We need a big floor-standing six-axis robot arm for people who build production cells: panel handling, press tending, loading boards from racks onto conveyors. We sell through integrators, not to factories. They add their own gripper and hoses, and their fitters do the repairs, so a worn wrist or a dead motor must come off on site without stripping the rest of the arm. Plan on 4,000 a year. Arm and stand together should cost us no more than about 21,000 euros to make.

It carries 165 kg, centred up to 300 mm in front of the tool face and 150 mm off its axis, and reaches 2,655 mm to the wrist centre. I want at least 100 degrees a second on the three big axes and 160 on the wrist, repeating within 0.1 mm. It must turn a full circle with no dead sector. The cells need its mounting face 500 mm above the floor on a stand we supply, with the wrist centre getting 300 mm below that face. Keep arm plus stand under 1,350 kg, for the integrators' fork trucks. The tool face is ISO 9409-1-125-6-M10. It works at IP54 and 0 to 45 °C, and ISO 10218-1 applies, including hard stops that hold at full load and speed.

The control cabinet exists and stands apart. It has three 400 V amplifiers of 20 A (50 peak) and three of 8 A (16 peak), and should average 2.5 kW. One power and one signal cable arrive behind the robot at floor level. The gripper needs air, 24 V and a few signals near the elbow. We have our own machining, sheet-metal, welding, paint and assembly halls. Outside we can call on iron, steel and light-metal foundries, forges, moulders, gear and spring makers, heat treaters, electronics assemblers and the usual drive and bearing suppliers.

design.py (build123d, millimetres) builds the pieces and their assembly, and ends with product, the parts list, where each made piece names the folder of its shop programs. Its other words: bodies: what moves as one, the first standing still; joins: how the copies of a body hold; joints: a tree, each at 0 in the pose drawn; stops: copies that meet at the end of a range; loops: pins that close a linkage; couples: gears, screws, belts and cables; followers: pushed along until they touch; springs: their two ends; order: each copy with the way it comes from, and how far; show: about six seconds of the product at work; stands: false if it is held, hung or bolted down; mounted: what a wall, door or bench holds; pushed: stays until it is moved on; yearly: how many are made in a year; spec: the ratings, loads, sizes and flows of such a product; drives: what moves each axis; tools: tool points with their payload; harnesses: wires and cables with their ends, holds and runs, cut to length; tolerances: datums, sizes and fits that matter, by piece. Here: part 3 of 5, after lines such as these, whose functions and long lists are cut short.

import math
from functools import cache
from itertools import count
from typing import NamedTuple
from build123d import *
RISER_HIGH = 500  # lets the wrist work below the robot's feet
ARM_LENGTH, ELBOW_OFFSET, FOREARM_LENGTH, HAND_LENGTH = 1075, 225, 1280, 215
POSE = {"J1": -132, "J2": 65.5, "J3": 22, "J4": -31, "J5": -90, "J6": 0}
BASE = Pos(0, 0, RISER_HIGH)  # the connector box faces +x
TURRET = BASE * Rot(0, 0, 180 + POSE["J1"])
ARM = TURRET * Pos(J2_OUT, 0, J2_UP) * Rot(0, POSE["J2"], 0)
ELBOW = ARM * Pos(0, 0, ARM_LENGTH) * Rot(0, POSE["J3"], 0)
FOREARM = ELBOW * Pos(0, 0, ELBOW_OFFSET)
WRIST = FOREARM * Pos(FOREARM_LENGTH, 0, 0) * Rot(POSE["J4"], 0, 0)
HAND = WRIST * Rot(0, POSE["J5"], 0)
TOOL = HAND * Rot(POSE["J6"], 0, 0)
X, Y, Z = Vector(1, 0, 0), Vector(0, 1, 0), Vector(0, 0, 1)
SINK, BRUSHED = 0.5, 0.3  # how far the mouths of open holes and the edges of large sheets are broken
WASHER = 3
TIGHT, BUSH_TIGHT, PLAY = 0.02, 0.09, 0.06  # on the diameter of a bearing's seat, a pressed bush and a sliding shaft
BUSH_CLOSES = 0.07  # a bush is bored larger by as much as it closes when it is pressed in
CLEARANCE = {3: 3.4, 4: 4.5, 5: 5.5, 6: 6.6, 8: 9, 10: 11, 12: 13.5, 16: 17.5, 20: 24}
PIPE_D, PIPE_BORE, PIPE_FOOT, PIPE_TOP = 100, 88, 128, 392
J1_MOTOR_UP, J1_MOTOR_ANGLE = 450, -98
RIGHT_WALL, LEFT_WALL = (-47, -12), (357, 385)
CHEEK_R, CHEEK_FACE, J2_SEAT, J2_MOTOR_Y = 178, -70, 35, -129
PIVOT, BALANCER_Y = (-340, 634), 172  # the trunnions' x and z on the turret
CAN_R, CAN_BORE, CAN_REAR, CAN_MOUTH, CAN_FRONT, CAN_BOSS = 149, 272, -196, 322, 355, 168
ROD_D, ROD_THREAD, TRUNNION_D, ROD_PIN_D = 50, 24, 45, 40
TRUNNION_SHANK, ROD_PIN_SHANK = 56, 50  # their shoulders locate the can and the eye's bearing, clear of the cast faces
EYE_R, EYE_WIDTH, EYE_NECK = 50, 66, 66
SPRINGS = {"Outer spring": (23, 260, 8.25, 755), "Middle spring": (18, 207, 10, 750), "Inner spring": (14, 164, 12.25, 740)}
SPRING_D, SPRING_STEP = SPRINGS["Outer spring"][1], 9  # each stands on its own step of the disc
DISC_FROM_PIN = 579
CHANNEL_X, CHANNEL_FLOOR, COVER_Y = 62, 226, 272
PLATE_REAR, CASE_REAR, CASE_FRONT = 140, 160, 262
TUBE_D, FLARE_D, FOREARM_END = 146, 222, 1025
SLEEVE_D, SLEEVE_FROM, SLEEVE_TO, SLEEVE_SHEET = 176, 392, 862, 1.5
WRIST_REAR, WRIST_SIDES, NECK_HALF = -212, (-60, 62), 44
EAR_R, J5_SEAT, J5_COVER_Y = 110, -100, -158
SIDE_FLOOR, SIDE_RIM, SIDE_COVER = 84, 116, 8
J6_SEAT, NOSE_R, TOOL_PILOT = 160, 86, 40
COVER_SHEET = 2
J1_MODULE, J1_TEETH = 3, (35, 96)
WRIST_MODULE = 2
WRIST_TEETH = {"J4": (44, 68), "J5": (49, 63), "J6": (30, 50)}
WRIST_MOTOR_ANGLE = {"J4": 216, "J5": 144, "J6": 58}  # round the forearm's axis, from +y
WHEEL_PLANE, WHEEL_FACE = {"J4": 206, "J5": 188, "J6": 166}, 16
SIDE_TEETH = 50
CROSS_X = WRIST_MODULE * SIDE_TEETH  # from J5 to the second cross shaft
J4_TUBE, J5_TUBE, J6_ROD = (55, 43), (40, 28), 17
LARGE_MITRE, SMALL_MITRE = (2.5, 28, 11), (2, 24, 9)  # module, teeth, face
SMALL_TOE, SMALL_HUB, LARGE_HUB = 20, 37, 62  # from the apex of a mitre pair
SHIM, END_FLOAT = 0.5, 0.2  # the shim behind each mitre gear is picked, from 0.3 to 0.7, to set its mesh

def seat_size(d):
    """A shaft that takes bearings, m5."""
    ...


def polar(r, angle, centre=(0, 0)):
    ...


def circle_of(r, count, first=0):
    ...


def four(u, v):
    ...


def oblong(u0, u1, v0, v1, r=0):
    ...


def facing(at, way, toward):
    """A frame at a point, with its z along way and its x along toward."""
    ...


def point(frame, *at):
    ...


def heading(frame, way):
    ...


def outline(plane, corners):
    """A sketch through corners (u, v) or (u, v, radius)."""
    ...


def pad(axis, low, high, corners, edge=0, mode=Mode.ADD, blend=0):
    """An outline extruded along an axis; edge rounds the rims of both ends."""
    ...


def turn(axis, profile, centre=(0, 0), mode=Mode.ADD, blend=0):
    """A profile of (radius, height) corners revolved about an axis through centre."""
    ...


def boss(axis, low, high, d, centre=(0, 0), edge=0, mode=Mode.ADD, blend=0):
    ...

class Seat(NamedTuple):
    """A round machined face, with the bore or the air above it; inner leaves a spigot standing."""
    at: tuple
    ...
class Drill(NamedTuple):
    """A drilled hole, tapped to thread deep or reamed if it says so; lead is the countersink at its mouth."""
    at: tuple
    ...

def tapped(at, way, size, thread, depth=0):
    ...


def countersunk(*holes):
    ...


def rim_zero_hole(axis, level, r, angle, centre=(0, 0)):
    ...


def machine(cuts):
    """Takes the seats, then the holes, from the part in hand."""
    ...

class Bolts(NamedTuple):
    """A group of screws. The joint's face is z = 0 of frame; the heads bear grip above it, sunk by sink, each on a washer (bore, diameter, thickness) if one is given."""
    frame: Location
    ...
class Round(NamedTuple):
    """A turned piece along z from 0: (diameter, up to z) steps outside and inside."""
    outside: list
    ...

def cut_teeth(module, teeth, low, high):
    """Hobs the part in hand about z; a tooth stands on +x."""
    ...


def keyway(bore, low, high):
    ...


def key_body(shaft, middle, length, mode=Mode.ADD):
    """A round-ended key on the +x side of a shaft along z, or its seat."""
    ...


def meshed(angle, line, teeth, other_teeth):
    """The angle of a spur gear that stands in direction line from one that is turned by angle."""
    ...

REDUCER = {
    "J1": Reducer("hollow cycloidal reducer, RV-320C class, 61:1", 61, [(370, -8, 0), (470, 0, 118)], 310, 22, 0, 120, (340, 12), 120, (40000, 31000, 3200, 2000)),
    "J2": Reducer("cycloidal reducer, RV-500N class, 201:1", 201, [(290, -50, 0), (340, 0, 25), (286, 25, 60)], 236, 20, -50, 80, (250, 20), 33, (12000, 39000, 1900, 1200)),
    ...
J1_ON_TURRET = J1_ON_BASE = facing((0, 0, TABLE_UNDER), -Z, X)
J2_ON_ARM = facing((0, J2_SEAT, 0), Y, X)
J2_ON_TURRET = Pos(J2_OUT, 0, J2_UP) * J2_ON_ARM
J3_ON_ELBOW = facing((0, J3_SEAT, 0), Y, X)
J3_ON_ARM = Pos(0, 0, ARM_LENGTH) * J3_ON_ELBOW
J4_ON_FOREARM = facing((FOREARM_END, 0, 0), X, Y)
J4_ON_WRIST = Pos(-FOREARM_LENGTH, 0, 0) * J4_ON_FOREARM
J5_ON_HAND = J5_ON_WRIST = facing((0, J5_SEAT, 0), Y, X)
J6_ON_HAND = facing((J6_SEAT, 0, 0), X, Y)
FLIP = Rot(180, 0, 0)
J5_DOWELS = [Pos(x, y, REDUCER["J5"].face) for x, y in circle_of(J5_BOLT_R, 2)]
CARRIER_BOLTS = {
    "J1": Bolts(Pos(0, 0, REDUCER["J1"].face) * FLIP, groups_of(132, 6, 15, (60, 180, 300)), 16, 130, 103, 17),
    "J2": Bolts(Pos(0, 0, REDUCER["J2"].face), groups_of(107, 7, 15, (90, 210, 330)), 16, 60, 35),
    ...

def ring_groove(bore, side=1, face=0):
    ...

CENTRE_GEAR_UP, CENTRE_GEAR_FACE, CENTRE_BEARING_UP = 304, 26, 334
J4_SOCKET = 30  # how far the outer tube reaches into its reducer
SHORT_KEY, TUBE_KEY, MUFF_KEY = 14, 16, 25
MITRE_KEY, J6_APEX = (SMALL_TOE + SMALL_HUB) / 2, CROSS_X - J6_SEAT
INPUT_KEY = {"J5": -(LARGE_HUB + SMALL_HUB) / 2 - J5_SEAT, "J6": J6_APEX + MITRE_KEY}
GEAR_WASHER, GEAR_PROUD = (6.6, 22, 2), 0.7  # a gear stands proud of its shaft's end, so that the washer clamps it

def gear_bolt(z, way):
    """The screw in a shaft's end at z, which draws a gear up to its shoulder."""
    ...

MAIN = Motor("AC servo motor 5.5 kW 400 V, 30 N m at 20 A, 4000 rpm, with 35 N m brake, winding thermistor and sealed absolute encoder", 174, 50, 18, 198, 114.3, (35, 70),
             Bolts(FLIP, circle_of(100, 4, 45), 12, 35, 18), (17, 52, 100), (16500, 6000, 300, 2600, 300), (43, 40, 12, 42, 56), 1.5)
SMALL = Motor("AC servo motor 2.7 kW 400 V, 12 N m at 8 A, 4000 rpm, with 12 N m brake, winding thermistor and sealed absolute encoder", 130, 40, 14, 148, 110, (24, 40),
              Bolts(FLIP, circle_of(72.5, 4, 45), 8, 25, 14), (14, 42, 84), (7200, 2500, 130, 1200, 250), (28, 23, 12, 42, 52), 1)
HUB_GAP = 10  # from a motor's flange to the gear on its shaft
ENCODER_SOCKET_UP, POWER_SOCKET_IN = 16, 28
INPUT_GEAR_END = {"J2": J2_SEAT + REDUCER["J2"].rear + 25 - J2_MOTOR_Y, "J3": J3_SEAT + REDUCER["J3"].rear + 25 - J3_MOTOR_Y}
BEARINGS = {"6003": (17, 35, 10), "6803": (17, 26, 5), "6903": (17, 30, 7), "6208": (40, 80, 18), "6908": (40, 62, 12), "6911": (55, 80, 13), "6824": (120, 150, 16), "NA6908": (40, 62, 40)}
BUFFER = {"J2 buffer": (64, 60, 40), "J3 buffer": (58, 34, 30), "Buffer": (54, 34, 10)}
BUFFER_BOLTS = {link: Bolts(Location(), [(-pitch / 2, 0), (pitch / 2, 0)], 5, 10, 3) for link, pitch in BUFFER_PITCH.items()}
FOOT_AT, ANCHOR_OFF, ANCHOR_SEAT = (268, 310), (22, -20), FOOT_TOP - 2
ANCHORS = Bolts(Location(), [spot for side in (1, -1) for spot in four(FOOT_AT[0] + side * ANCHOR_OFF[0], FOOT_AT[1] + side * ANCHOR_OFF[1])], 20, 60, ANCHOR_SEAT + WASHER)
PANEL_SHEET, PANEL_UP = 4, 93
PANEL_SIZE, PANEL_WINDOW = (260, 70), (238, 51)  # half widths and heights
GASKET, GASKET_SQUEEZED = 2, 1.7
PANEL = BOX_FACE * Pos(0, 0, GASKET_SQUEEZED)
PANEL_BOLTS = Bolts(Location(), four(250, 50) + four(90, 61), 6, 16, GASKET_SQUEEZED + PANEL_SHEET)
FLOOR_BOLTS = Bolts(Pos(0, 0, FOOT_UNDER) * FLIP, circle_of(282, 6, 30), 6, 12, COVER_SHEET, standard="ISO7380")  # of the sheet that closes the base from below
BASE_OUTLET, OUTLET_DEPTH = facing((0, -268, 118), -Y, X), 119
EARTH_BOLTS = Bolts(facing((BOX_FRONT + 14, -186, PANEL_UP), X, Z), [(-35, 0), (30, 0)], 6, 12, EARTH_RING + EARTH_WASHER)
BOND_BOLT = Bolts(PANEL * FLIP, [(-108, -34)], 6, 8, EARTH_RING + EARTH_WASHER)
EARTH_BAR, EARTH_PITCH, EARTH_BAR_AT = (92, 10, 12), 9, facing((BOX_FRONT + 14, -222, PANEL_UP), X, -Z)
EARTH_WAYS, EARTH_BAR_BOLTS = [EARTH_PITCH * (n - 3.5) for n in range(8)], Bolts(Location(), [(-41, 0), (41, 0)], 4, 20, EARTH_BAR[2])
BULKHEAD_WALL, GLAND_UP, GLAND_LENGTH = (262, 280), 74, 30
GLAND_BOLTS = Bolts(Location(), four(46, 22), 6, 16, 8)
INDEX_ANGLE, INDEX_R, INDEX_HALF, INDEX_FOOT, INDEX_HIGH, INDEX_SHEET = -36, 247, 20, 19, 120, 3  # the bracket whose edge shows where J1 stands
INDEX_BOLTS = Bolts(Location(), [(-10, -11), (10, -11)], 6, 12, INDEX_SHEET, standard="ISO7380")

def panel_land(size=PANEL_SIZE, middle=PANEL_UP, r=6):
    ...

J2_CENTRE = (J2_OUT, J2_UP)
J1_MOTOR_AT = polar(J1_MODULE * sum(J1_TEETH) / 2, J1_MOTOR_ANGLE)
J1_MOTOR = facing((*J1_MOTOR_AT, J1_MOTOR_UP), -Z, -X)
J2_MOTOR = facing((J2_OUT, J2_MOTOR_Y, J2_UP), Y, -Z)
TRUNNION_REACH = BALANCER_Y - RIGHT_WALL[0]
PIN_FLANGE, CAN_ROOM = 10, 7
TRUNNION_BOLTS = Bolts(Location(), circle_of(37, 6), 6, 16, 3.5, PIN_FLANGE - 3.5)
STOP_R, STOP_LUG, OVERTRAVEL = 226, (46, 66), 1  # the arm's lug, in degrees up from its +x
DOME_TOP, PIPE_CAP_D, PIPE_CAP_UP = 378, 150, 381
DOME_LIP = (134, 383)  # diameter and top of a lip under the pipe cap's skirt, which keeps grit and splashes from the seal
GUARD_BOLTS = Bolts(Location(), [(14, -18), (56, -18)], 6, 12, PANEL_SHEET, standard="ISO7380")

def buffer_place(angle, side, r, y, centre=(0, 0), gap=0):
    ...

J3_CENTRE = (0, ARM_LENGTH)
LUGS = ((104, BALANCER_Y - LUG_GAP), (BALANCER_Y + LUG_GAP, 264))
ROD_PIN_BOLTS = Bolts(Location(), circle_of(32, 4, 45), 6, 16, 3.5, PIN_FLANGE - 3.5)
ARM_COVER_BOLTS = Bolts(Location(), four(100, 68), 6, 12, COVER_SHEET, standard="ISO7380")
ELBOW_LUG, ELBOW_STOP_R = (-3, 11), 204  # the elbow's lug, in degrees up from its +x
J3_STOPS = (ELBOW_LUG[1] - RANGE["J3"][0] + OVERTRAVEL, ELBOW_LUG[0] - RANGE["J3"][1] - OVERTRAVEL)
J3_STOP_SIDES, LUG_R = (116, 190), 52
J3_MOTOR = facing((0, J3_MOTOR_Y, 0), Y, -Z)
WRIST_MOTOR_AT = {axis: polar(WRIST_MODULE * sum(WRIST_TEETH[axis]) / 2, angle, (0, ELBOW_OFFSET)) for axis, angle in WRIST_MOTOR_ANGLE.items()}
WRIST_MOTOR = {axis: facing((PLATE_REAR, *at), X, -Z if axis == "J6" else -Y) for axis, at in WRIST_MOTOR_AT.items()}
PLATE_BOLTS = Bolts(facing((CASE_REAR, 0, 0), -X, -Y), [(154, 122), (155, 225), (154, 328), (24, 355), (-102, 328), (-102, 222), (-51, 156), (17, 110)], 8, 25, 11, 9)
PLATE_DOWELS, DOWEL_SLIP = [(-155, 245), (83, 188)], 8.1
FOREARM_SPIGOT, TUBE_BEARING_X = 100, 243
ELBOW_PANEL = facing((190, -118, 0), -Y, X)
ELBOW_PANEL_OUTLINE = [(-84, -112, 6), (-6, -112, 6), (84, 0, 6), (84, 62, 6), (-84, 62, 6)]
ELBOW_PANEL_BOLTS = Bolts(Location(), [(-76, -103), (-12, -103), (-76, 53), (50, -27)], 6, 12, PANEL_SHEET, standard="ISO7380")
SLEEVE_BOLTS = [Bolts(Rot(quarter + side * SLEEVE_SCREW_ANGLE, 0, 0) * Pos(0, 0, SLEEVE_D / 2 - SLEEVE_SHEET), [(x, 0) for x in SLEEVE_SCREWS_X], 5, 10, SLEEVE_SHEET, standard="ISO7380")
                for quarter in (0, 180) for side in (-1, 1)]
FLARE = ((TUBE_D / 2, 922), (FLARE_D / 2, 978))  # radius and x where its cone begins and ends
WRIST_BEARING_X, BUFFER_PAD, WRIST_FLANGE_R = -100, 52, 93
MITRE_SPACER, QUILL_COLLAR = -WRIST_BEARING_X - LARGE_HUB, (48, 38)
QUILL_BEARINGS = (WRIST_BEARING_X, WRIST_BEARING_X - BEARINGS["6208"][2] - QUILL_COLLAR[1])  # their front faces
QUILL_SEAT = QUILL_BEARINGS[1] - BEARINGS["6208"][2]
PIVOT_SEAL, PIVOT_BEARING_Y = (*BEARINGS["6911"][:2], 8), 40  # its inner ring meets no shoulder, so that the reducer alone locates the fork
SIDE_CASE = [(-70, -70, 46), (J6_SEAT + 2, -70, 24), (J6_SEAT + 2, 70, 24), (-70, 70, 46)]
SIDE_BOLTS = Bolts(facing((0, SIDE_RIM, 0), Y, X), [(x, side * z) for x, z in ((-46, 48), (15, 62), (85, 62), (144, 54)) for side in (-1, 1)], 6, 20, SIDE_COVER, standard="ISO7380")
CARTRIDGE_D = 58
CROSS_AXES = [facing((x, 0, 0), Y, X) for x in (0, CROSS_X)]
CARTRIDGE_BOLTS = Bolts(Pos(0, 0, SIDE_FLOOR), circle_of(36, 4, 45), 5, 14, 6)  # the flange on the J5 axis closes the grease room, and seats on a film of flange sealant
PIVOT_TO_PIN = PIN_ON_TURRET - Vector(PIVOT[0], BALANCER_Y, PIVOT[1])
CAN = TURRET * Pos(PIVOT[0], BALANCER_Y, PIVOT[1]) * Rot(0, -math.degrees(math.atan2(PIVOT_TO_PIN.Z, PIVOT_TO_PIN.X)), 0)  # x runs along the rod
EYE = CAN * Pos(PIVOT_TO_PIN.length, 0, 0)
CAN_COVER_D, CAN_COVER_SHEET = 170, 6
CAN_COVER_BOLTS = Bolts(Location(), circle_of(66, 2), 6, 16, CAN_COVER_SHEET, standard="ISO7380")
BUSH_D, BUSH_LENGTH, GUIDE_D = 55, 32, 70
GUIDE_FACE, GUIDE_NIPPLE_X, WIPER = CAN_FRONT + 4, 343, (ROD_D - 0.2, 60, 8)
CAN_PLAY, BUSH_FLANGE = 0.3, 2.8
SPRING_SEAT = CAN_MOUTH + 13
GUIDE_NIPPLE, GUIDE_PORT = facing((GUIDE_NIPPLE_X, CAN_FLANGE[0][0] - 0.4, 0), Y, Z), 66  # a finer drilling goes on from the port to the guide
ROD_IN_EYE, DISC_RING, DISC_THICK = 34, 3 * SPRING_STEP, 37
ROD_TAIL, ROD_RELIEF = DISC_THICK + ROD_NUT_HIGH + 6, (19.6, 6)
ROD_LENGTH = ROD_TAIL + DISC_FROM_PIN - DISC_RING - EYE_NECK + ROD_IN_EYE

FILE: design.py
DISC_STEPS = [(d - 2 * wire - 2, DISC_THICK - DISC_RING + z) for (wire, d, _, _), z in zip(SPRINGS.values(), (SPRING_STEP, 2 * SPRING_STEP, DISC_RING))]
# Two sealed bearings keep the long J6 shaft from whirling. Their bush grips the J5 tube's drawn bore by two O-rings, and turns with it
STEADY_X, STEADY_LENGTH, STEADY_SEAT, STEADY_RING, STEADY_RINGS_AT = 700, 32, BEARINGS["6803"][2], (24, 2), (11, 21)
SIDE_GEAR_Y, SIDE_GEAR_BORE = SIDE_FLOOR + 6, 19
CARTRIDGE_LENGTH = SIDE_GEAR_Y - SMALL_HUB
TOOL_THICK = HAND_LENGTH - J6_SEAT - REDUCER["J6"].face
# The rod pin's end screw clamps the bearing's inner ring between the pin's shoulder and a spacer, which rides in the far lug
PIN_SHOULDER, EYE_SPACER = PIN_FLANGE + LUGS[1][1] - BALANCER_Y - BEARINGS["NA6908"][2] / 2, 40
PIN_END_BOLT = Bolts(Pos(0, 0, PIN_SHOULDER + BEARINGS["NA6908"][2] + EYE_SPACER - 1), [(0, 0)], 8, 20, 1 + WASHER)
# The wrist has two short input shafts of its own. A keyed muff on each slides over the end of its long shaft, so that the wrist unbolts as a unit
QUILL_REAR, STUB_REAR, STUB_BEARING_X, SHAFT_GAP = QUILL_SEAT - 22, -165, -128, 2
QUILL_LENGTH, MUFF_LENGTH = -SMALL_HUB - QUILL_REAR, {"J5": 44, "J6": 60}
BEARING_SPACER = QUILL_SEAT - SHIM - WRIST_REAR - 5 - PLAY  # up to the J4 carrier's pilot
SMALL_SEAT = BEARINGS["6903"][1] + TIGHT  # the gear that is pressed on outside it closes it by 0.014
PIPE_CAP_HIGH = PIPE_TOP + 3 - PIPE_CAP_UP
GUIDE_GREASE = GUIDE_FACE - GUIDE_NIPPLE_X  # a groove round the guide leads the nipple's grease through two holes to the rod
TURNED = {
    "cable_pipe": Round([(PIPE_D, PIPE_TOP - PIPE_FOOT)], [(PIPE_BORE, PIPE_TOP - PIPE_FOOT)], 1),
    "pipe_cap": Round([(PIPE_CAP_D, PIPE_CAP_HIGH)], [(DOME_LIP[0] + 8, DOME_LIP[1] + 3 - PIPE_CAP_UP), (PIPE_D - 2 * TIGHT, PIPE_TOP - PIPE_CAP_UP), (PIPE_BORE, PIPE_CAP_HIGH)], 1),
    "balancer_rod": Round([(ROD_THREAD, ROD_TAIL - ROD_RELIEF[1]), (ROD_RELIEF[0], ROD_TAIL), (ROD_D - PLAY, ROD_LENGTH - ROD_IN_EYE),
                           (ROD_RELIEF[0], ROD_LENGTH - ROD_IN_EYE + ROD_RELIEF[1]), (ROD_THREAD, ROD_LENGTH)]),
    "rod_guide": Round([(92, 8), (GUIDE_D + BUSH_TIGHT, 118)], [WIPER[1:], (ROD_D + BUSH_CLOSES, 118)], 1),
    "spring_disc": Round([(CAN_BORE - 8, DISC_THICK - DISC_RING), *DISC_STEPS], [(ROD_THREAD + 1, DISC_THICK)], 1),
    "trunnion_pin": Round([(100, PIN_FLANGE), (TRUNNION_SHANK - PLAY / 2, PIN_FLANGE + TRUNNION_REACH - CAN_BOSS - BUSH_FLANGE - CAN_PLAY),
                           (TRUNNION_D - PLAY, PIN_FLANGE + TRUNNION_REACH - CAN_BOSS + BUSH_LENGTH - 1)], chamfer=1),
    "trunnion_bush": Round([(66, BUSH_FLANGE), (BUSH_D + BUSH_TIGHT, BUSH_FLANGE + BUSH_LENGTH)], [(TRUNNION_D + BUSH_CLOSES, BUSH_FLANGE + BUSH_LENGTH)]),
    "rod_pin": Round([(84, PIN_FLANGE), (ROD_PIN_SHANK - PLAY / 2, PIN_SHOULDER), (ROD_PIN_D - PLAY / 2, PIN_END_BOLT.frame.position.Z)], chamfer=1),
    "eye_spacer": Round([(ROD_PIN_SHANK - PLAY / 2, EYE_SPACER)], [(ROD_PIN_D, EYE_SPACER)]),
    "j5_quill": Round([(seat_size(J5_TUBE[0]), QUILL_BEARINGS[1] - QUILL_REAR), (QUILL_COLLAR[0], QUILL_BEARINGS[1] - QUILL_REAR + QUILL_COLLAR[1]), (seat_size(J5_TUBE[0]), QUILL_LENGTH)],
                      [(SMALL_SEAT, STUB_BEARING_X - QUILL_REAR + END_FLOAT), (27, QUILL_LENGTH - BEARINGS["6903"][2]), (SMALL_SEAT, QUILL_LENGTH)]),
    "j5_muff": Round([(54, MUFF_LENGTH["J5"])], [(J5_TUBE[0] - TIGHT / 2, MUFF_LENGTH["J5"])], 1),
    "j6_muff": Round([(28.5, MUFF_LENGTH["J6"])], [(J6_ROD - TIGHT / 2, MUFF_LENGTH["J6"])], 1),
    "steady_bush": Round([(J5_TUBE[1] - 0.3, STEADY_LENGTH)], [(BEARINGS["6803"][1] + TIGHT, STEADY_SEAT), (24, STEADY_SEAT + 1), (19, STEADY_LENGTH - STEADY_SEAT - 1),
                                                               (24, STEADY_LENGTH - STEADY_SEAT), (BEARINGS["6803"][1] + TIGHT, STEADY_LENGTH)], 0.3),
    "mitre_spacer": Round([(50, MITRE_SPACER)], [(J5_TUBE[0] + 0.2, MITRE_SPACER)]),
    "bearing_spacer": Round([(79.8, BEARING_SPACER)], [(72, BEARING_SPACER)]),
    "cartridge": Round([(BEARINGS["6911"][0] - TIGHT, WRIST_SIDES[1] + 2 - SMALL_HUB), (CARTRIDGE_D - PLAY / 2, CARTRIDGE_LENGTH - 6), (84, CARTRIDGE_LENGTH)], [(35, 10), (30, CARTRIDGE_LENGTH - 10 - END_FLOAT), (35, CARTRIDGE_LENGTH)]),
    "tool_flange": Round([(160, TOOL_THICK)], [(TOOL_PILOT, TOOL_THICK - 8), (80, TOOL_THICK)], 1),  # ISO 9409-1-125-6-M10
}

# Grooves: the diameter that each is cut into, its root, middle and width
GROOVES = {"steady_bush": [(J5_TUBE[1], J5_TUBE[1] - 1.7 * STEADY_RING[1], z, 1.3 * STEADY_RING[1]) for z in STEADY_RINGS_AT],
           "rod_guide": [(GUIDE_D + 1, GUIDE_D - 3, GUIDE_GREASE, 6), *((ROD_D, ROD_D + 3, z, 6) for z in (GUIDE_GREASE, 80))]}
PIN_GREASE = PIN_FLANGE + TRUNNION_REACH - CAN_BOSS + BUSH_LENGTH / 2  # a cross hole feeds the middle of the bush
PIN_FACE = Pos(0, 0, PIN_FLANGE) * FLIP
HOLES = {
    "trunnion_pin": TRUNNION_BOLTS.on(PIN_FACE).clear() + [tapped((0, 0, 0), Z, 10, 12, PIN_GREASE + 3), Drill((TRUNNION_D / 2, 0, PIN_GREASE), -X, 4, TRUNNION_D / 2)],
    "rod_pin": ROD_PIN_BOLTS.on(PIN_FACE).clear() + PIN_END_BOLT.tapped(),
    "rod_guide": [Drill((0, side * GUIDE_D / 2, GUIDE_GREASE), Y * -side, 4, 11) for side in (1, -1)],
    "j4_wheel": [tapped((x, y, 0), Z, 8, WHEEL_FACE + 3) for x, y in circle_of(50, 2, 90)],  # for a puller
    "cartridge": CARTRIDGE_BOLTS.on(Pos(0, 0, -SMALL_HUB)).clear(),
    "tool_flange": [*(cut._replace(lead=SINK) if isinstance(cut, Seat) else cut for cut in CARRIER_BOLTS["J6"].on(Pos(0, 0, -REDUCER["J6"].face)).clear()),
                    *countersunk(*(tapped((x, y, TOOL_THICK), -Z, 10, TOOL_THICK + 3) for x, y in circle_of(62.5, 6, 30)),
                                 Drill((62.5, 0, TOOL_THICK), -Z, 10, TOOL_THICK + 2, reamed=True), rim_zero_hole("z", TOOL_THICK / 2, 80, 90))],
}
# The keyed shafts: section, their ends along the forearm or across the hand, and how far each key's middle lies from its end, with its length
SHAFTS = {"J4": (J4_TUBE, WHEEL_PLANE["J4"] + 14, FOREARM_END + REDUCER["J4"].rear + J4_SOCKET, ((11, TUBE_KEY), (13, TUBE_KEY))),
          "J5": (J5_TUBE, WHEEL_PLANE["J5"] - 1, FOREARM_LENGTH + QUILL_REAR - SHAFT_GAP, ((10, TUBE_KEY), (11, TUBE_KEY))),
          "J6": ((J6_ROD, 0), WHEEL_PLANE["J6"], FOREARM_LENGTH + STUB_REAR - SHAFT_GAP, ((10, SHORT_KEY), (15, MUFF_KEY))),
          "quill": (J5_TUBE, FOREARM_LENGTH + QUILL_REAR, FOREARM_LENGTH - SMALL_HUB, ((11, TUBE_KEY), (16, TUBE_KEY))),
          "stub": ((J6_ROD, 0), FOREARM_LENGTH + STUB_REAR, FOREARM_LENGTH - SMALL_TOE, ((15, MUFF_KEY), (MITRE_KEY - SMALL_TOE, SHORT_KEY))),
          "cross": ((J6_ROD, 0), SMALL_TOE, SIDE_GEAR_Y + SIDE_GEAR_BORE - GEAR_PROUD, ((MITRE_KEY - SMALL_TOE, SHORT_KEY), (9, SHORT_KEY)))}
# Front ends that are eased, from where and by how much: to slide in a muff, through the steady's bearings, or into a side gear by hand
EASED = {"J5": (SHAFTS["J5"][2] - 24, PLAY), "J6": (STEADY_X + STEADY_LENGTH, PLAY), "cross": (SIDE_GEAR_Y, TIGHT)}
# Each pair of bearings is pressed up to a collar between them: its diameter and its two faces
COLLARS = {"stub": (20, FOREARM_LENGTH + STUB_BEARING_X, FOREARM_LENGTH - SMALL_HUB - BEARINGS["6903"][2]), "cross": (20, SMALL_HUB + BEARINGS["6003"][2], SIDE_GEAR_Y - BEARINGS["6003"][2])}
SHAFT_LENGTH = {name: end - start for name, (_, start, end, _) in SHAFTS.items()}
GEAR_BOLTS = {"stub": [gear_bolt(SHAFT_LENGTH["stub"], Z)], "cross": [gear_bolt(0, -Z), gear_bolt(SHAFT_LENGTH["cross"], Z)]}
SHAFT_HOLES = {"J5": [Drill((0, 0, 0), Z, SMALL_SEAT, BEARINGS["6903"][2] + 0.1, reamed=True)], **{name: [hole for bolt in bolts for hole in bolt.tapped()] for name, bolts in GEAR_BOLTS.items()}}


def shaft_keys(name):
    """Each key's middle, from the shaft's rear end, and its length."""
    _, start, end, (rear, (back, length)) = SHAFTS[name]
    return rear, (end - start - back, length)


def make_turned(name):
    with BuildPart() as piece:
        TURNED[name].revolve()
        for d, root, z, width in GROOVES.get(name, []):
            turn("z", oblong(d / 2, root / 2, z - width / 2, z + width / 2), mode=Mode.SUBTRACT)
        machine(HOLES.get(name, []))
    return piece.part


def make_cable_pipe():
    return make_turned("cable_pipe")


def make_pipe_cap():
    return make_turned("pipe_cap")


def make_balancer_rod():
    return make_turned("balancer_rod")


def make_rod_guide():
    return make_turned("rod_guide")


def make_spring_disc():
    return make_turned("spring_disc")


def make_trunnion_pin():
    return make_turned("trunnion_pin")


def make_trunnion_bush():
    return make_turned("trunnion_bush")


def make_rod_pin():
    return make_turned("rod_pin")


def make_eye_spacer():
    return make_turned("eye_spacer")


def make_steady_bush():
    return make_turned("steady_bush")


def make_mitre_spacer():
    return make_turned("mitre_spacer")


def make_bearing_spacer():
    return make_turned("bearing_spacer")


def make_cartridge():
    return make_turned("cartridge")


def make_tool_flange():
    return make_turned("tool_flange")


def shaft_steps(name):
    """The (diameter, from, to) of each step along a keyed shaft."""
    (d, _), start, end, _ = SHAFTS[name]
    steps = [(seat_size(d), start)]
    if name in COLLARS:
        wide, low, high = COLLARS[name]
        steps += [(wide, low), (seat_size(d), high)]
    if name in EASED:
        steps.append((d - EASED[name][1], EASED[name][0]))
    return [(size, low - start, high - start) for (size, low), (_, high) in zip(steps, steps[1:] + [(0, end)])]


def make_long_shaft(name):
    (d, bore), *_ = SHAFTS[name]
    with BuildPart() as shaft:
        turn("z", [(bore / 2, 0), *((size / 2, z) for size, *ends in shaft_steps(name) for z in ends), (bore / 2, SHAFT_LENGTH[name])])
        rims = shaft.edges().filter_by(GeomType.CIRCLE).group_by(Axis.Z)
        chamfer([rims[n].sort_by(SortBy.RADIUS)[-1] for n in (0, -1)], 0.5)
        for key in shaft_keys(name):
            key_body(d, *key, Mode.SUBTRACT)
        machine(SHAFT_HOLES.get(name, []))
    return shaft.part


def make_cross_shaft():
    return make_long_shaft("cross")


def make_j5_quill():
    with BuildPart() as quill:
        TURNED["j5_quill"].revolve()
        for key in shaft_keys("quill"):
            key_body(J5_TUBE[0], *key, Mode.SUBTRACT)
    return quill.part


def make_muff(name, shaft):
    with BuildPart() as muff:
        TURNED[name].revolve()
        keyway(shaft, 0, TURNED[name].outside[-1][1])
    return muff.part


def make_j5_muff():
    return make_muff("j5_muff", J5_TUBE[0])


def make_j6_muff():
    return make_muff("j6_muff", J6_ROD)


def make_j6_stub_shaft():
    return make_long_shaft("stub")


def make_j4_tube():
    return make_long_shaft("J4")


def make_j5_tube():
    return make_long_shaft("J5")


def make_j6_shaft():
    return make_long_shaft("J6")


SPRING_FROM_PIN = {name: DISC_FROM_PIN - n * SPRING_STEP for n, name in enumerate(SPRINGS)}
SPRING_FITTED = {name: round(SPRING_SEAT - PIVOT_TO_PIN.length + x, 2) for name, x in SPRING_FROM_PIN.items()}


def make_spring(name):
    wire, d, _, _ = SPRINGS[name]
    with BuildPart() as spring:
        turn("z", oblong(d / 2 - wire, d / 2, 0, SPRING_FITTED[name]))
    return spring.part


def make_outer_spring():
    return make_spring("Outer spring")


def make_middle_spring():
    return make_spring("Middle spring")


def make_inner_spring():
    return make_spring("Inner spring")


# ================================================================ spur gears
class Gear(NamedTuple):
    module: float
    teeth: int
    bore: float
    face: tuple  # the teeth's two ends along z
    blank: Round


def gear(module, teeth, bore, face, before=(), after=(), inside=None):
    steps = [*before, (module * (teeth + 2), face[1]), *after]
    return Gear(module, teeth, bore, face, Round(steps, inside or [(bore, steps[-1][1])]))


def wrist_pinion(axis):
    start = WHEEL_PLANE[axis] - 1 - PLATE_REAR - HUB_GAP
    return gear(WRIST_MODULE, WRIST_TEETH[axis][0], SMALL.shaft[0], (start, start + WHEEL_FACE + 2), before=[(42, start)])


J1_PINION_END = J1_MOTOR_UP - HUB_GAP - CENTRE_GEAR_UP + 1
J1_PINION_SEAT = J1_PINION_END - 13
J4_HUB, J6_HUB = TUBE_BEARING_X - WHEEL_PLANE["J4"], SHAFTS["J5"][1] - WHEEL_PLANE["J6"] - 1
GEARS = {
    "j1_pinion": gear(J1_MODULE, J1_TEETH[0], MAIN.shaft[0], (J1_PINION_END - CENTRE_GEAR_FACE - 2, J1_PINION_END), before=[(58, J1_PINION_END - CENTRE_GEAR_FACE - 2)],
                      inside=[(MAIN.shaft[0], J1_PINION_SEAT), (48, J1_PINION_END)]),
    "centre_gear": gear(J1_MODULE, J1_TEETH[1], REDUCER["J1"].bore, (0, CENTRE_GEAR_FACE), after=[(132, CENTRE_BEARING_UP - CENTRE_GEAR_UP)]),  # keyed, and only lightly pressed on the thin sleeve
    "j4_pinion": wrist_pinion("J4"),
    "j5_pinion": wrist_pinion("J5"),
    "j6_pinion": wrist_pinion("J6"),
    "j4_wheel": gear(WRIST_MODULE, WRIST_TEETH["J4"][1], J4_TUBE[0], (0, WHEEL_FACE), after=[(71, J4_HUB - 2), (65, J4_HUB)],
                     inside=[(BEARINGS["6908"][1] + TIGHT, BEARINGS["6908"][2]), (J4_TUBE[0] - TIGHT / 2, J4_HUB)]),
    "j5_wheel": gear(WRIST_MODULE, WRIST_TEETH["J5"][1], J5_TUBE[0], (0, WHEEL_FACE), after=[(50, WHEEL_PLANE["J4"] - WHEEL_PLANE["J5"])]),
    "j6_wheel": gear(WRIST_MODULE, WRIST_TEETH["J6"][1], J6_ROD, (0, WHEEL_FACE), after=[(25, J6_HUB)], inside=[(J6_ROD - TIGHT / 2, J6_HUB)]),
    "side_gear": gear(WRIST_MODULE, SIDE_TEETH, J6_ROD, (7, 21), before=[(26, 7)], inside=[(J6_ROD, SIDE_GEAR_BORE), (GEAR_WASHER[1] + 4, 21)]),
}


def make_gear(name):
    g = GEARS[name]
    with BuildPart() as wheel:
        g.blank.revolve()
        keyway(g.bore, 0, g.blank.outside[-1][1])
        cut_teeth(g.module, g.teeth, *g.face)
        machine(HOLES.get(name, []))
    return wheel.part


def make_j1_pinion():
    return make_gear("j1_pinion")


def make_centre_gear():
    return make_gear("centre_gear")


def make_j4_pinion():
    return make_gear("j4_pinion")


def make_j5_pinion():
    return make_gear("j5_pinion")


def make_j6_pinion():
    return make_gear("j6_pinion")


def make_j4_wheel():
    return make_gear("j4_wheel")


def make_j5_wheel():
    return make_gear("j5_wheel")


def make_j6_wheel():
    return make_gear("j6_wheel")


def make_side_gear():
    return make_gear("side_gear")


# ================================================================ clamps, buffers and nipples
class Clamp(NamedTuple):
    """A two-screw cable clamp, standing on z = 0 of frame; the bundle runs along x."""
    frame: Location
    bore: float

    @property
    def high(self):
        return self.bore + 10

    def bolts(self):
        return Bolts(self.frame, [(0, side * (self.bore / 2 + 8)) for side in (-1, 1)], 6, 40, 30, self.high - 30)


TRUNK, BUNDLE = 42, 32
CLAMPS = {
    "turret": [Clamp(facing((10, RIGHT_WALL[1] - 12, 630), -Y, Z), TRUNK), Clamp(facing((-135, 285, 346), Z, (3, 2, 0)), BUNDLE), Clamp(facing((100, 318, 400), Z, X), BUNDLE)],
    "arm": [Clamp(facing((CHANNEL_X, 268, 222), Y, Z), BUNDLE), Clamp(facing((CHANNEL_X, 296, 905), Y, Z), BUNDLE)],
    "elbow": [Clamp(facing((359, 100.5, 130), X, -Y), BUNDLE), Clamp(facing((196, -167, 160), -Y, -X), BUNDLE)],
}
BUFFERS = {
    "arm": [*(buffer_place(angle, side, STOP_R, -7) for angle, side in zip(STOP_LUG, (1, -1))),
            *(buffer_place(angle, side, ELBOW_STOP_R, J3_STOP_SIDES[0] + 18, J3_CENTRE, BUFFER["J3 buffer"][2]) for angle, side in zip(J3_STOPS, (1, -1)))],
    "wrist": [facing((-125, 0, BUFFER_PAD * side), Z * side, Y) for side in (1, -1)],
}


def on_cheek(angle):
    (x, z), (u, v) = polar(CHEEK_R, angle, J2_CENTRE), polar(1, angle)
    return facing((x, -54, z), (u, 0, v), Y)


def on_flare(side):
    (r0, x0), (r1, x1) = FLARE
    return facing((x0 + 0.66 * (x1 - x0), 0, side * (r0 + 0.66 * (r1 - r0))), (r0 - r1, 0, side * (x1 - x0)), Y)


def on_eye(angle):
    u, v = polar(1, angle)
    return facing((EYE_R * u, 0, EYE_R * v), (u, 0, v), Y)


# Grease goes in at a nipple and out where a plug is taken off: each with the depth of its drilling.
# J1 to J4 and the elbow's gear case have a room each. The J5 and J6 rooms have a nipple each, and open into the side gears' room through the cartridges' open bearings.
NIPPLES = {
    "turret": [(facing((J1_MOTOR_AT[0], J1_MOTOR_AT[1] - 88, 396), -Y, X), 40), (on_cheek(0), 66)],
    "elbow": [(facing((-41, 22, -106), -Z, X), 60), (facing((204, -171, 255), -Y, X), 60)],
    "forearm": [(on_flare(1), 40)],
    "hand": [(facing((122, -96, 14), -Y, X), 80)],
    "can": [(GUIDE_NIPPLE, GUIDE_PORT)],
}
OUTLETS = {
    "base": [(BASE_OUTLET, OUTLET_DEPTH)],
    "turret": [(on_cheek(-60), 66)],
    "elbow": [(facing((-41, 22, 90), Z, X), 44), (facing((200, -20, 372), Z, X), 32)],
    "forearm": [(on_flare(-1), 40)],
    "hand": [(facing((122, -96, -14), -Y, X), 80)],
    "rod": [(on_eye(105), 20)],  # the needle bearing is greased through this one
}


def grease_ports(link):
    return [tapped(port.position, -heading(port, Z), 10, 12, depth) for port, depth in NIPPLES.get(link, []) + OUTLETS.get(link, [])]


def fitting_holes(link):
    screws = [clamp.bolts() for clamp in CLAMPS.get(link, [])] + [BUFFER_BOLTS[link].on(place) for place in BUFFERS.get(link, [])]
    return [hole for group in screws for hole in group.tapped()] + grease_ports(link)


def make_clamp(bore):
    clamp = Clamp(Location(), bore)
    with BuildPart() as block:  # its two halves, which close over the harness, are drawn and fitted as one
        pad("z", 0, clamp.high, oblong(-15, 15, -bore / 2 - 16, bore / 2 + 16, 5))
        boss("x", -20, 20, bore, (0, clamp.high / 2), mode=Mode.SUBTRACT)
        machine(clamp.bolts().clear())
    return block.part


def make_gland():
    with BuildPart() as gland:  # its halves, its rubber insert and its face seal are drawn and fitted as one
        pad("z", 0, GLAND_BOLTS.grip, oblong(-56, 56, -31, 31, 8))
        boss("z", 0, GLAND_LENGTH, 60, edge=2)
        boss("z", 0, GLAND_LENGTH, TRUNK, mode=Mode.SUBTRACT)
        machine(GLAND_BOLTS.clear())
    return gland.part


# ================================================================ sockets, plugs, battery and board
SOCKETS_AT, BATTERY_AT, BOARD_AT, AIR_IN_AT, TOOL_IN_AT = (-178, -72), 58, 168, (-18, -34), (-18, 0)  # on the connector panel
POWER_INSERT, SIGNAL_INSERT = (36, 42), (17, 34)  # half widths and lengths; the power socket is of size 32 B and lies on its side
BATTERY_BOLTS = Bolts(Location(), four(30, 47), 4, 10, 5)
BATTERY_OUTLINE, BATTERY_HIGH, LID_THICK = oblong(-39, 39, -39, 39, 14), 68, 5
LID_BOLTS = Bolts(Pos(0, 0, BATTERY_HIGH), circle_of(33, 4), 4, 16, GASKET_SQUEEZED + LID_THICK)
BATTERY_RING, LID_WINDOW = 22, 28  # the O-ring round the leads' spigot, and the lid gasket's hole over each cell
BOARD_SIZE, BOARD_THICK, STANDOFF = (110, 90), 1.6, 10
BOARD_HOLES = four(50, 40)
AIR_OUT_AT, TOOL_OUT_AT = (-48, -36), (14, 35)  # on the elbow's panel
ENCODER_PLUG = (16, 12, 9, 14, 32)  # diameter, thread, depth on the socket, height and length of the angled outlet
BULKHEAD_THREAD, BULKHEAD_IN = 16, 16
SHELL_FLANGE, SHELL_HIGH, SHELL_GLAND = 8, 26, 42  # of the shell that closes the elbow's socket from behind


def make_plug(sizes):
    d, thread, deep, high, reach = sizes
    with BuildPart() as plug:
        boss("z", -deep, 8, d + 3, edge=1)
        boss("z", 0, high + d / 2 + 1, d, edge=d / 4)
        boss("x", 0, reach, d - 3, (0, high), edge=2)
        boss("x", reach - 14, reach - 3, d + 1, (0, high), edge=1)
        boss("z", -deep, 0, thread, mode=Mode.SUBTRACT)
    return plug.part


def round_insert(insert, x, y, r=0):
    return oblong(-insert[0] - x, insert[0] + x, -insert[1] - y, insert[1] + y, r)


def socket_bolts(insert):
    return Bolts(Location(), four(insert[0] - 1, insert[1] + 10), 4, 10, 5)


SHELL_BOLTS = Bolts(FLIP, socket_bolts(SIGNAL_INSERT).spots, 4, 16, PANEL_SHEET + socket_bolts(SIGNAL_INSERT).grip)


def make_back_shell():
    with BuildPart() as shell:  # its gasket and its cable gland are drawn and fitted as one with it
        pad("z", 0, SHELL_FLANGE, round_insert(SIGNAL_INSERT, 6, 16, 4))
        pad("z", 0, SHELL_HIGH, round_insert(SIGNAL_INSERT, 5, 5, 4))
        with BuildSketch(Plane.XY.offset(SHELL_HIGH)):
            RegularPolygon(9, 6, major_radius=False)
        extrude(amount=5)
        boss("z", SHELL_HIGH, SHELL_GLAND, 16, edge=3)
        pad("z", 0, SHELL_HIGH - 3, round_insert(SIGNAL_INSERT, 2, 2, 2), mode=Mode.SUBTRACT)
        machine(SHELL_BOLTS.tapped())
    return shell.part


def make_panel_socket(insert):
    u = insert[0]
    with BuildPart() as socket:
        pad("z", 0, 5, round_insert(insert, 6, 16, 4))
        pad("z", 0, 28, round_insert(insert, 5, 5, 4))
        add(make_socket_insert(insert), mode=Mode.SUBTRACT)
        pad("z", 0, 28, round_insert(insert, 0, 0, 2), mode=Mode.SUBTRACT)
        for x, y in four(1, 18):  # latch levers on their pivots
            boss("x", *sorted(((u + 3) * x, (u + 15) * x)), 6, (y, 9))
            pad("x", *sorted(((u + 12) * x, (u + 14) * x)), oblong(y - 7, y + 7, 3, 46, 6))
            boss("x", *sorted(((u + 11) * x, (u + 15) * x)), 5, (y, 40), mode=Mode.SUBTRACT)
        machine(socket_bolts(insert).clear())
    return socket.part


def make_socket_insert(insert):
    with BuildPart() as block:
        pad("z", -8, 26, round_insert(insert, 0, 0, 2))
        pad("z", 16, 20, round_insert(insert, -5, 2))  # its mounting ears
    return block.part


def make_hood(insert):  # without its cable to the cabinet
    u = insert[0]
    with BuildPart() as hood:
        pad("z", 28, 100, round_insert(insert, 8, 8, 8), edge=3)
        pad("z", 14, 36, round_insert(insert, 11, 10, 6))
        pad("z", 14, 28, round_insert(insert, 5, 5, 4), mode=Mode.SUBTRACT)
        for x, y in four(1, 18):  # pegs over which the latch levers snap
            boss("x", *sorted(((u + 7) * x, (u + 12.6) * x)), 4.8, (y, 40))
        turn("z", [(0, 98), (19, 98), (19, 110), (16, 110), (16, 114), (19, 114), (19, 128, 4), (0, 128)])
    return hood.part


CELLS, CELL_FLOOR = four(18, 18), 6.5
# The cells lie in series, so every other one has its plus end on the case's floor
CELL_PLACES = [Pos(x, y, BATTERY_HIGH) * FLIP if n % 2 else Pos(x, y, CELL_FLOOR) for n, (x, y) in enumerate(CELLS)]


def make_battery_case():
    with BuildPart() as case:
        pad("z", 0, 5, oblong(-40, 40, -54, 54, 6))
        pad("z", 0, BATTERY_HIGH, BATTERY_OUTLINE)
        boss("z", -8, 0, 14)
        ring_groove(BATTERY_RING)
        for spot in CELLS:
            boss("z", CELL_FLOOR, BATTERY_HIGH, 34.6, spot, mode=Mode.SUBTRACT)
        machine(BATTERY_BOLTS.clear() + LID_BOLTS.tapped())
    return case.part


def make_battery_lid():
    with BuildPart() as lid:
        pad("z", BATTERY_HIGH + GASKET_SQUEEZED, BATTERY_HIGH + LID_BOLTS.grip, BATTERY_OUTLINE, edge=1)
        for spot in CELLS:  # its contact springs, pressed flat
            boss("z", BATTERY_HIGH, BATTERY_HIGH + GASKET, 12, spot)
        machine(LID_BOLTS.clear())
    return lid.part


def make_earth_bar():
    with BuildPart() as bar:
        pad("z", 0, EARTH_BAR[2], oblong(-EARTH_BAR[0] / 2, EARTH_BAR[0] / 2, -EARTH_BAR[1] / 2, EARTH_BAR[1] / 2))
        for x in EARTH_WAYS:
            boss("z", 1, EARTH_BAR[2], 5, (x, 0), mode=Mode.SUBTRACT)
            boss("y", EARTH_BAR[1] / 2, EARTH_BAR[1] / 2 + 3, 6, (x, EARTH_BAR[2] / 2))  # clamping screw
        machine(EARTH_BAR_BOLTS.clear())
    return bar.part


def make_cell():
    with BuildPart() as cell:
        Round([(34.2, 60), (9.5, 61.5)], chamfer=0.3).revolve()
    return cell.part


def make_bulkhead(passage):
    """A fitting that screws into a panel: an air coupling with its passage, or a signal socket."""
    with BuildPart() as fitting:
        with BuildSketch():
            RegularPolygon(11, 6, major_radius=False)
        extrude(amount=7)
        boss("z", -BULKHEAD_IN, 24, BULKHEAD_THREAD, edge=0.5)
        boss("z", -BULKHEAD_IN if passage else 12, 24, passage or 11, mode=Mode.SUBTRACT)
    return fitting.part


def make_bulkhead_nut():
    with BuildPart() as nut:
        with BuildSketch():
            RegularPolygon(11, 6, major_radius=False)
            Circle(BULKHEAD_THREAD / 2, mode=Mode.SUBTRACT)
        extrude(amount=5)
    return nut.part


def make_standoff():
    with BuildPart() as standoff:
        with BuildSketch():
            RegularPolygon(2.75, 6, major_radius=False)
        extrude(amount=STANDOFF)
        boss("z", -PANEL_SHEET, 0, 3)
        boss("z", 3, STANDOFF, 3, mode=Mode.SUBTRACT)
    return standoff.part


# ================================================================ sheet and plate
def make_plate(corners, thickness, holes, windows=()):
    """A flat piece on z = 0; holes are (spots, diameter), and a number for corners is a disc's diameter."""
    with BuildPart() as plate:
        if isinstance(corners, list):
            pad("z", 0, thickness, corners)
        else:
            boss("z", 0, thickness, corners)
        for window in windows:
            pad("z", 0, thickness, window, mode=Mode.SUBTRACT)
        for spots, d in holes:
            with Locations(*spots):
                Hole(d / 2)
    return plate.part


def brushed(plate):
    """A flat piece with both edges of its outline broken."""
    with BuildPart() as piece:
        add(plate)
        sides = piece.faces().sort_by(Axis.Z)
        chamfer(sides[0].outer_wire().edges() + sides[-1].outer_wire().edges(), BRUSHED)
    return piece.part


def make_junction_board():
    return make_plate(oblong(-BOARD_SIZE[0] / 2, BOARD_SIZE[0] / 2, -BOARD_SIZE[1] / 2, BOARD_SIZE[1] / 2), BOARD_THICK, [(BOARD_HOLES, 3.2)])


def socket_cutout(place, insert):
    """The window and the screw holes that a socket needs in its panel."""
    flat = lambda x, y: tuple(point(place, x, y, 0))[:2]
    return [(*flat(x, y), r) for x, y, r in round_insert(insert, 1, 2, 2)], [flat(*spot) for spot in socket_bolts(insert).spots]


SOCKETS = [(Pos(SOCKETS_AT[0], 0) * Rot(0, 0, 90), POWER_INSERT), (Pos(SOCKETS_AT[1], 0), SIGNAL_INSERT), (Pos(*TOOL_OUT_AT) * Rot(0, 0, 90), SIGNAL_INSERT)]
SOCKET_WINDOWS, SOCKET_TAPS = zip(*(socket_cutout(*socket) for socket in SOCKETS))
PANEL_TAPS = {4: SOCKET_TAPS[0] + SOCKET_TAPS[1] + [(BATTERY_AT + x, y) for x, y in BATTERY_BOLTS.spots], 3: [(BOARD_AT + x, y) for x, y in BOARD_HOLES], 6: [(x, -y) for x, y in BOND_BOLT.spots]}


def connector_panel_blank(taps):
    holes = [(PANEL_BOLTS.spots, CLEARANCE[6]), ([AIR_IN_AT, TOOL_IN_AT, (BATTERY_AT, 0)], BULKHEAD_THREAD + 0.5), *((spots, size) for size, spots in taps.items())]
    return make_plate(panel_land(middle=0), PANEL_SHEET, holes, SOCKET_WINDOWS[:2])


def make_connector_panel():
    return brushed(connector_panel_blank(PANEL_TAPS))


def make_panel_gasket():
    return make_plate(panel_land(middle=0), GASKET, [(PANEL_BOLTS.spots, CLEARANCE[6])], [panel_land(PANEL_WINDOW, 0, 14)])


def make_lid_gasket():
    return make_plate(BATTERY_OUTLINE, GASKET, [(LID_BOLTS.spots, CLEARANCE[LID_BOLTS.size]), (CELLS, LID_WINDOW)])


def make_elbow_panel():
    return make_plate(ELBOW_PANEL_OUTLINE, PANEL_SHEET, [(ELBOW_PANEL_BOLTS.spots, CLEARANCE[6]), ([AIR_OUT_AT], BULKHEAD_THREAD + 0.5), (SOCKET_TAPS[2], CLEARANCE[SHELL_BOLTS.size])], SOCKET_WINDOWS[2:])


def make_arm_cover():
    return make_plate(oblong(-116, 116, -83, 83, 8), COVER_SHEET, [(ARM_COVER_BOLTS.spots, CLEARANCE[6])])


def make_cable_guard():
    return make_plate([(-8, 0, 6), (154, 0, 6), (154, -36, 6), (112, -132, 8), (-8, -62, 6)], PANEL_SHEET, [(GUARD_BOLTS.spots, CLEARANCE[6])])


def make_warning_label():
    return make_plate(oblong(-42, 42, -25, 25, 4), 1, [])


def base_cover_blank():
    return make_plate(582, COVER_SHEET, [(FLOOR_BOLTS.spots, CLEARANCE[6]), ([(0, 0), *circle_of(240, 3, 60)], 8)])  # the larger holes are drains


def make_base_cover():
    return brushed(base_cover_blank())


def make_index_plate():
    t = INDEX_SHEET
    with BuildPart() as bracket:
        pad("x", -INDEX_HALF, INDEX_HALF, [(-INDEX_FOOT, 0), (2 * t, 0, 2 * t), (2 * t, INDEX_HIGH), (t, INDEX_HIGH), (t, t, t), (-INDEX_FOOT, t)])
        machine(INDEX_BOLTS.clear())
    return bracket.part


SIDE_OUTLET = tapped((CROSS_X / 2, 40, SIDE_COVER), -Z, 10, SIDE_COVER + 3)


def make_side_cover(holes=(SIDE_OUTLET,)):
    with BuildPart() as cover:
        add(make_plate(SIDE_CASE, SIDE_COVER, [(SIDE_BOLTS.spots, CLEARANCE[6])]))
        machine(holes)
    return cover.part


def make_can_cover():
    return make_plate(CAN_COVER_D, CAN_COVER_SHEET, [(CAN_COVER_BOLTS.spots, CLEARANCE[6])])


# Motor plate, forearm and side cover seat metal to metal on a film of flange sealant
MOTOR_PLATE = facing((PLATE_REAR, 0, 0), X, Y)
MOTOR_PLATE_OUTLINE = [(-166, 90, 22), (-14, 90, 16), (76, 160, 60), (113, 211, 40), (113, 366, 22), (-166, 366, 22)]


def motor_plate_blank():
    return make_plate(MOTOR_PLATE_OUTLINE, CASE_REAR - PLATE_REAR, [(list(WRIST_MOTOR_AT.values()), SMALL.pilot - 4)])


def motor_plate_cuts():
    here, thick = MOTOR_PLATE.inverse(), CASE_REAR - PLATE_REAR
    return [*(Seat((*at, thick + 0.5), -Z, SMALL.pilot, thick + 0.5, lead=0.5) for at in WRIST_MOTOR_AT.values()), *PLATE_BOLTS.on(here).clear(),
            *(hole for motor in WRIST_MOTOR.values() for hole in SMALL.bolts.on(here * motor).tapped(16.5)),
            *(Drill((*spot, 0), Z, DOWEL_SLIP, thick + 1, reamed=True) for spot in PLATE_DOWELS)]


def make_motor_plate():
    with BuildPart() as plate:
        add(motor_plate_blank())
        machine(motor_plate_cuts())
    return plate.part


SLEEVE_GAP = 1  # degrees between the two halves


def make_sleeve_half():
    r = SLEEVE_D / 2
    with BuildPart() as half:
        revolve(outline(Plane.XY.rotated((SLEEVE_GAP / 2 - 90, 0, 0)), oblong(SLEEVE_FROM, SLEEVE_TO, r - SLEEVE_SHEET, r)), Axis.X, 180 - SLEEVE_GAP)
        chamfer(half.edges().filter_by(lambda edge: edge.length > 2 * SLEEVE_SHEET), BRUSHED)
        machine([hole for row in SLEEVE_BOLTS for hole in row.clear() if hole.at.Y > 0])
    return half.part


# ================================================================ riser
LEG, RAIL = (120, 8), (80, 5)  # square tubes: width and wall
RISER_PAD, RISER_FOOT = (140, 25), (220, 16)  # plates: width and thickness
LEG_LENGTH, RAIL_UP = RISER_HIGH - RISER_PAD[1] - RISER_FOOT[1], 340
RAIL_LENGTHS = [2 * half - LEG[0] for half in FOOT_AT]
PAD_HOLES = [tapped((side * ANCHOR_OFF[0], side * ANCHOR_OFF[1], RISER_PAD[1]), -Z, ANCHORS.size, RISER_PAD[1] + 5) for side in (1, -1)]


def square(width, r):
    return oblong(-width / 2, width / 2, -width / 2, width / 2, r)


def make_square_tube(section, length):
    width, wall = section
    with BuildPart() as tube:
        pad("z", 0, length, square(width, 2 * wall))
        pad("z", 0, length, square(width - 2 * wall, wall), mode=Mode.SUBTRACT)
    return tube.part


def make_riser_leg():
    return make_square_tube(LEG, LEG_LENGTH)


def make_short_rail():
    return make_square_tube(RAIL, RAIL_LENGTHS[0])


def make_long_rail():
    return make_square_tube(RAIL, RAIL_LENGTHS[1])


def make_riser_pad(holes=PAD_HOLES):
    with BuildPart() as plate:
        pad("z", 0, RISER_PAD[1], square(RISER_PAD[0], 12))
        machine(holes)
    return plate.part

def make_riser_foot():
    return make_plate(square(RISER_FOOT[0], 12), RISER_FOOT[1], [(four(85, 85), 18)])


# ================================================================ places
def spun(frame, angle):
    return frame * Rot(0, 0, angle)


def up(frame, z):
    return frame * Pos(0, 0, z)


def along(frame, x=0, way=X):
    """A frame on a link's x axis, with its z along that axis."""
    return frame * facing((x, 0, 0), way, Y)


AXES = list(POSE)
MAIN_AXES, WRIST_AXES = AXES[:3], AXES[3:]
LINKS = {"base": BASE, "turret": TURRET, "arm": ARM, "elbow": ELBOW, "forearm": FOREARM, "wrist": WRIST, "hand": HAND, "can": CAN, "rod": EYE}
CASE_AT = dict(zip(AXES, (TURRET * J1_ON_TURRET, TURRET * J2_ON_TURRET, ELBOW * J3_ON_ELBOW, FOREARM * J4_ON_FOREARM, HAND * J5_ON_HAND, HAND * J6_ON_HAND)))
CARRIER_AT = dict(zip(AXES, (BASE * J1_ON_BASE, ARM * J2_ON_ARM, ARM * J3_ON_ARM, WRIST * J4_ON_WRIST, WRIST * J5_ON_WRIST, TOOL * J6_ON_HAND)))
MOTOR_AT = {"J1": TURRET * J1_MOTOR, "J2": TURRET * J2_MOTOR, "J3": ELBOW * J3_MOTOR, **{axis: ELBOW * place for axis, place in WRIST_MOTOR.items()}}
MOTOR = {axis: MAIN if axis in MAIN_AXES else SMALL for axis in AXES}

# Every gear stands in mesh with the one before it.
HALF_TOOTH = 180 / SMALL_MITRE[1]
SHAFT_ANGLE = {"J4": 0, "J5": POSE["J4"], "J6": POSE["J4"]}
ROTOR_ANGLE = {"J1": 180 - meshed(0, J1_MOTOR_ANGLE, *J1_TEETH[::-1]), "J2": 0, "J3": 0,
               **{axis: meshed(SHAFT_ANGLE[axis], WRIST_MOTOR_ANGLE[axis], *WRIST_TEETH[axis][::-1]) - (270 if axis == "J6" else 180) for axis in WRIST_AXES}}
CROSS_ANGLES = (HALF_TOOTH, meshed(HALF_TOOTH, 0, SIDE_TEETH, SIDE_TEETH))
ROTOR_AT = {axis: spun(MOTOR_AT[axis], ROTOR_ANGLE[axis]) for axis in AXES}
SHAFT_AT = {axis: spun(along(FOREARM), SHAFT_ANGLE[axis]) for axis in WRIST_AXES}
CROSS_AT = [spun(HAND * axis, angle) for axis, angle in zip(CROSS_AXES, CROSS_ANGLES)]
INPUT_AT = {"J1": CASE_AT["J1"], "J2": ROTOR_AT["J2"], "J3": ROTOR_AT["J3"], "J4": CASE_AT["J4"],
            "J5": spun(CARRIER_AT["J5"], 180 / LARGE_MITRE[1]), "J6": spun(CASE_AT["J6"], HALF_TOOTH - CROSS_ANGLES[1])}
LARGE_MITRES = [along(WRIST, 0, -X), up(INPUT_AT["J5"], -J5_SEAT) * FLIP]
SMALL_MITRES = [along(WRIST, 0, -X), *CROSS_AT, up(INPUT_AT["J6"], J6_APEX)]
SHAFT_AT.update(quill=SHAFT_AT["J5"], stub=SHAFT_AT["J6"])
SEATS_AT = {name: [up(SHAFT_AT[name], SHAFTS[name][1] + z) for z, _ in shaft_keys(name)] for name in SHAFT_AT}
KEYS_AT = {"J4": SEATS_AT["J4"], "J5": [*SEATS_AT["J5"], *SEATS_AT["quill"], up(INPUT_AT["J5"], INPUT_KEY["J5"])], "Muff": [SEATS_AT["J6"][1], SEATS_AT["stub"][0]],
           "J6": [SEATS_AT["J6"][0], SEATS_AT["stub"][1], *(up(shaft, SMALL_TOE + z) for shaft in CROSS_AT for z, _ in shaft_keys("cross")), up(INPUT_AT["J6"], INPUT_KEY["J6"])]}
BEARINGS_AT = {
    "6824": [up(TURRET, CENTRE_BEARING_UP)],
    "6911": [along(FOREARM, TUBE_BEARING_X), up(WRIST * CROSS_AXES[0], PIVOT_BEARING_Y)],
    "6908": [along(FOREARM, WHEEL_PLANE["J4"])],
    "6208": [along(WRIST, x, -X) for x in QUILL_BEARINGS],
    "6903": [along(FOREARM, SHAFTS["J5"][1]), along(WRIST, -SMALL_HUB, -X), along(WRIST, STUB_BEARING_X, -X)],
    "6803": [along(FOREARM, STEADY_X + x) for x in (0, STEADY_LENGTH - STEADY_SEAT)],
    "6003": [up(shaft, y) for shaft in CROSS_AT for y in (SMALL_HUB, SIDE_GEAR_Y - BEARINGS["6003"][2])],
    "NA6908": [EYE * facing((0, -BEARINGS["NA6908"][2] / 2, 0), Y, X)],
}
DOWELS_AT = [ELBOW * facing((CASE_REAR, y, z), X, Y) for y, z in PLATE_DOWELS] + [CARRIER_AT["J5"] * place for place in J5_DOWELS]
# Where the screw that holds each gear on its motor bears, from the motor's flange
END_SEAT = {"J1": HUB_GAP + J1_PINION_SEAT + WASHER, **INPUT_GEAR_END, **{axis: HUB_GAP + wrist_pinion(axis).face[1] + WASHER for axis in WRIST_AXES}}
PLUG_TURN = {"J1": (0, 60), "J2": (-90, -90), "J3": (90, 90), "J4": (0, 55), "J5": (0, -55), "J6": (180, 180)}


def plug_places(axis):
    m = MOTOR[axis]
    sockets = ((m.frame / 2 + 20, 0, POWER_SOCKET_IN - m.length), (m.frame / 2 + 18, 0, -ENCODER_SOCKET_UP - m.length))
    return [spun(MOTOR_AT[axis] * facing(at, X, Z), angle) for at, angle in zip(sockets, PLUG_TURN[axis])]


PANEL_OUT = up(BASE * PANEL, PANEL_SHEET)
ELBOW_OUT = up(ELBOW * ELBOW_PANEL, PANEL_SHEET)
SOCKET_PLACES = [panel * place for panel, (place, _) in zip((PANEL_OUT, PANEL_OUT, ELBOW_OUT), SOCKETS)]
EARTH_PLACES = [BASE * bolts.frame * Pos(*spot) for bolts in (EARTH_BOLTS, BOND_BOLT) for spot in bolts.spots]
BACK_SHELL = up(SOCKET_PLACES[2], -PANEL_SHEET) * FLIP
BATTERY = PANEL_OUT * Pos(BATTERY_AT, 0, 0)
BOARD_SEAT = BASE * PANEL * Pos(BOARD_AT, 0, 0) * FLIP
AIR_PLACES = [PANEL_OUT * Pos(*AIR_IN_AT), ELBOW_OUT * Pos(*AIR_OUT_AT)]
TOOL_SOCKET = PANEL_OUT * Pos(*TOOL_IN_AT)
BULKHEAD_NUTS = [up(place, -PANEL_SHEET - 5) for place in (*AIR_PLACES, TOOL_SOCKET)]
ALL_CLAMPS = [(link, clamp._replace(frame=LINKS[link] * clamp.frame)) for link, row in CLAMPS.items() for clamp in row]
ALL_BUFFERS = [(link, LINKS[link] * place) for link, row in BUFFERS.items() for place in row]
BUFFER_NAMES = [f"{name}-{n}" for name in BUFFER for n in (1, 2)]
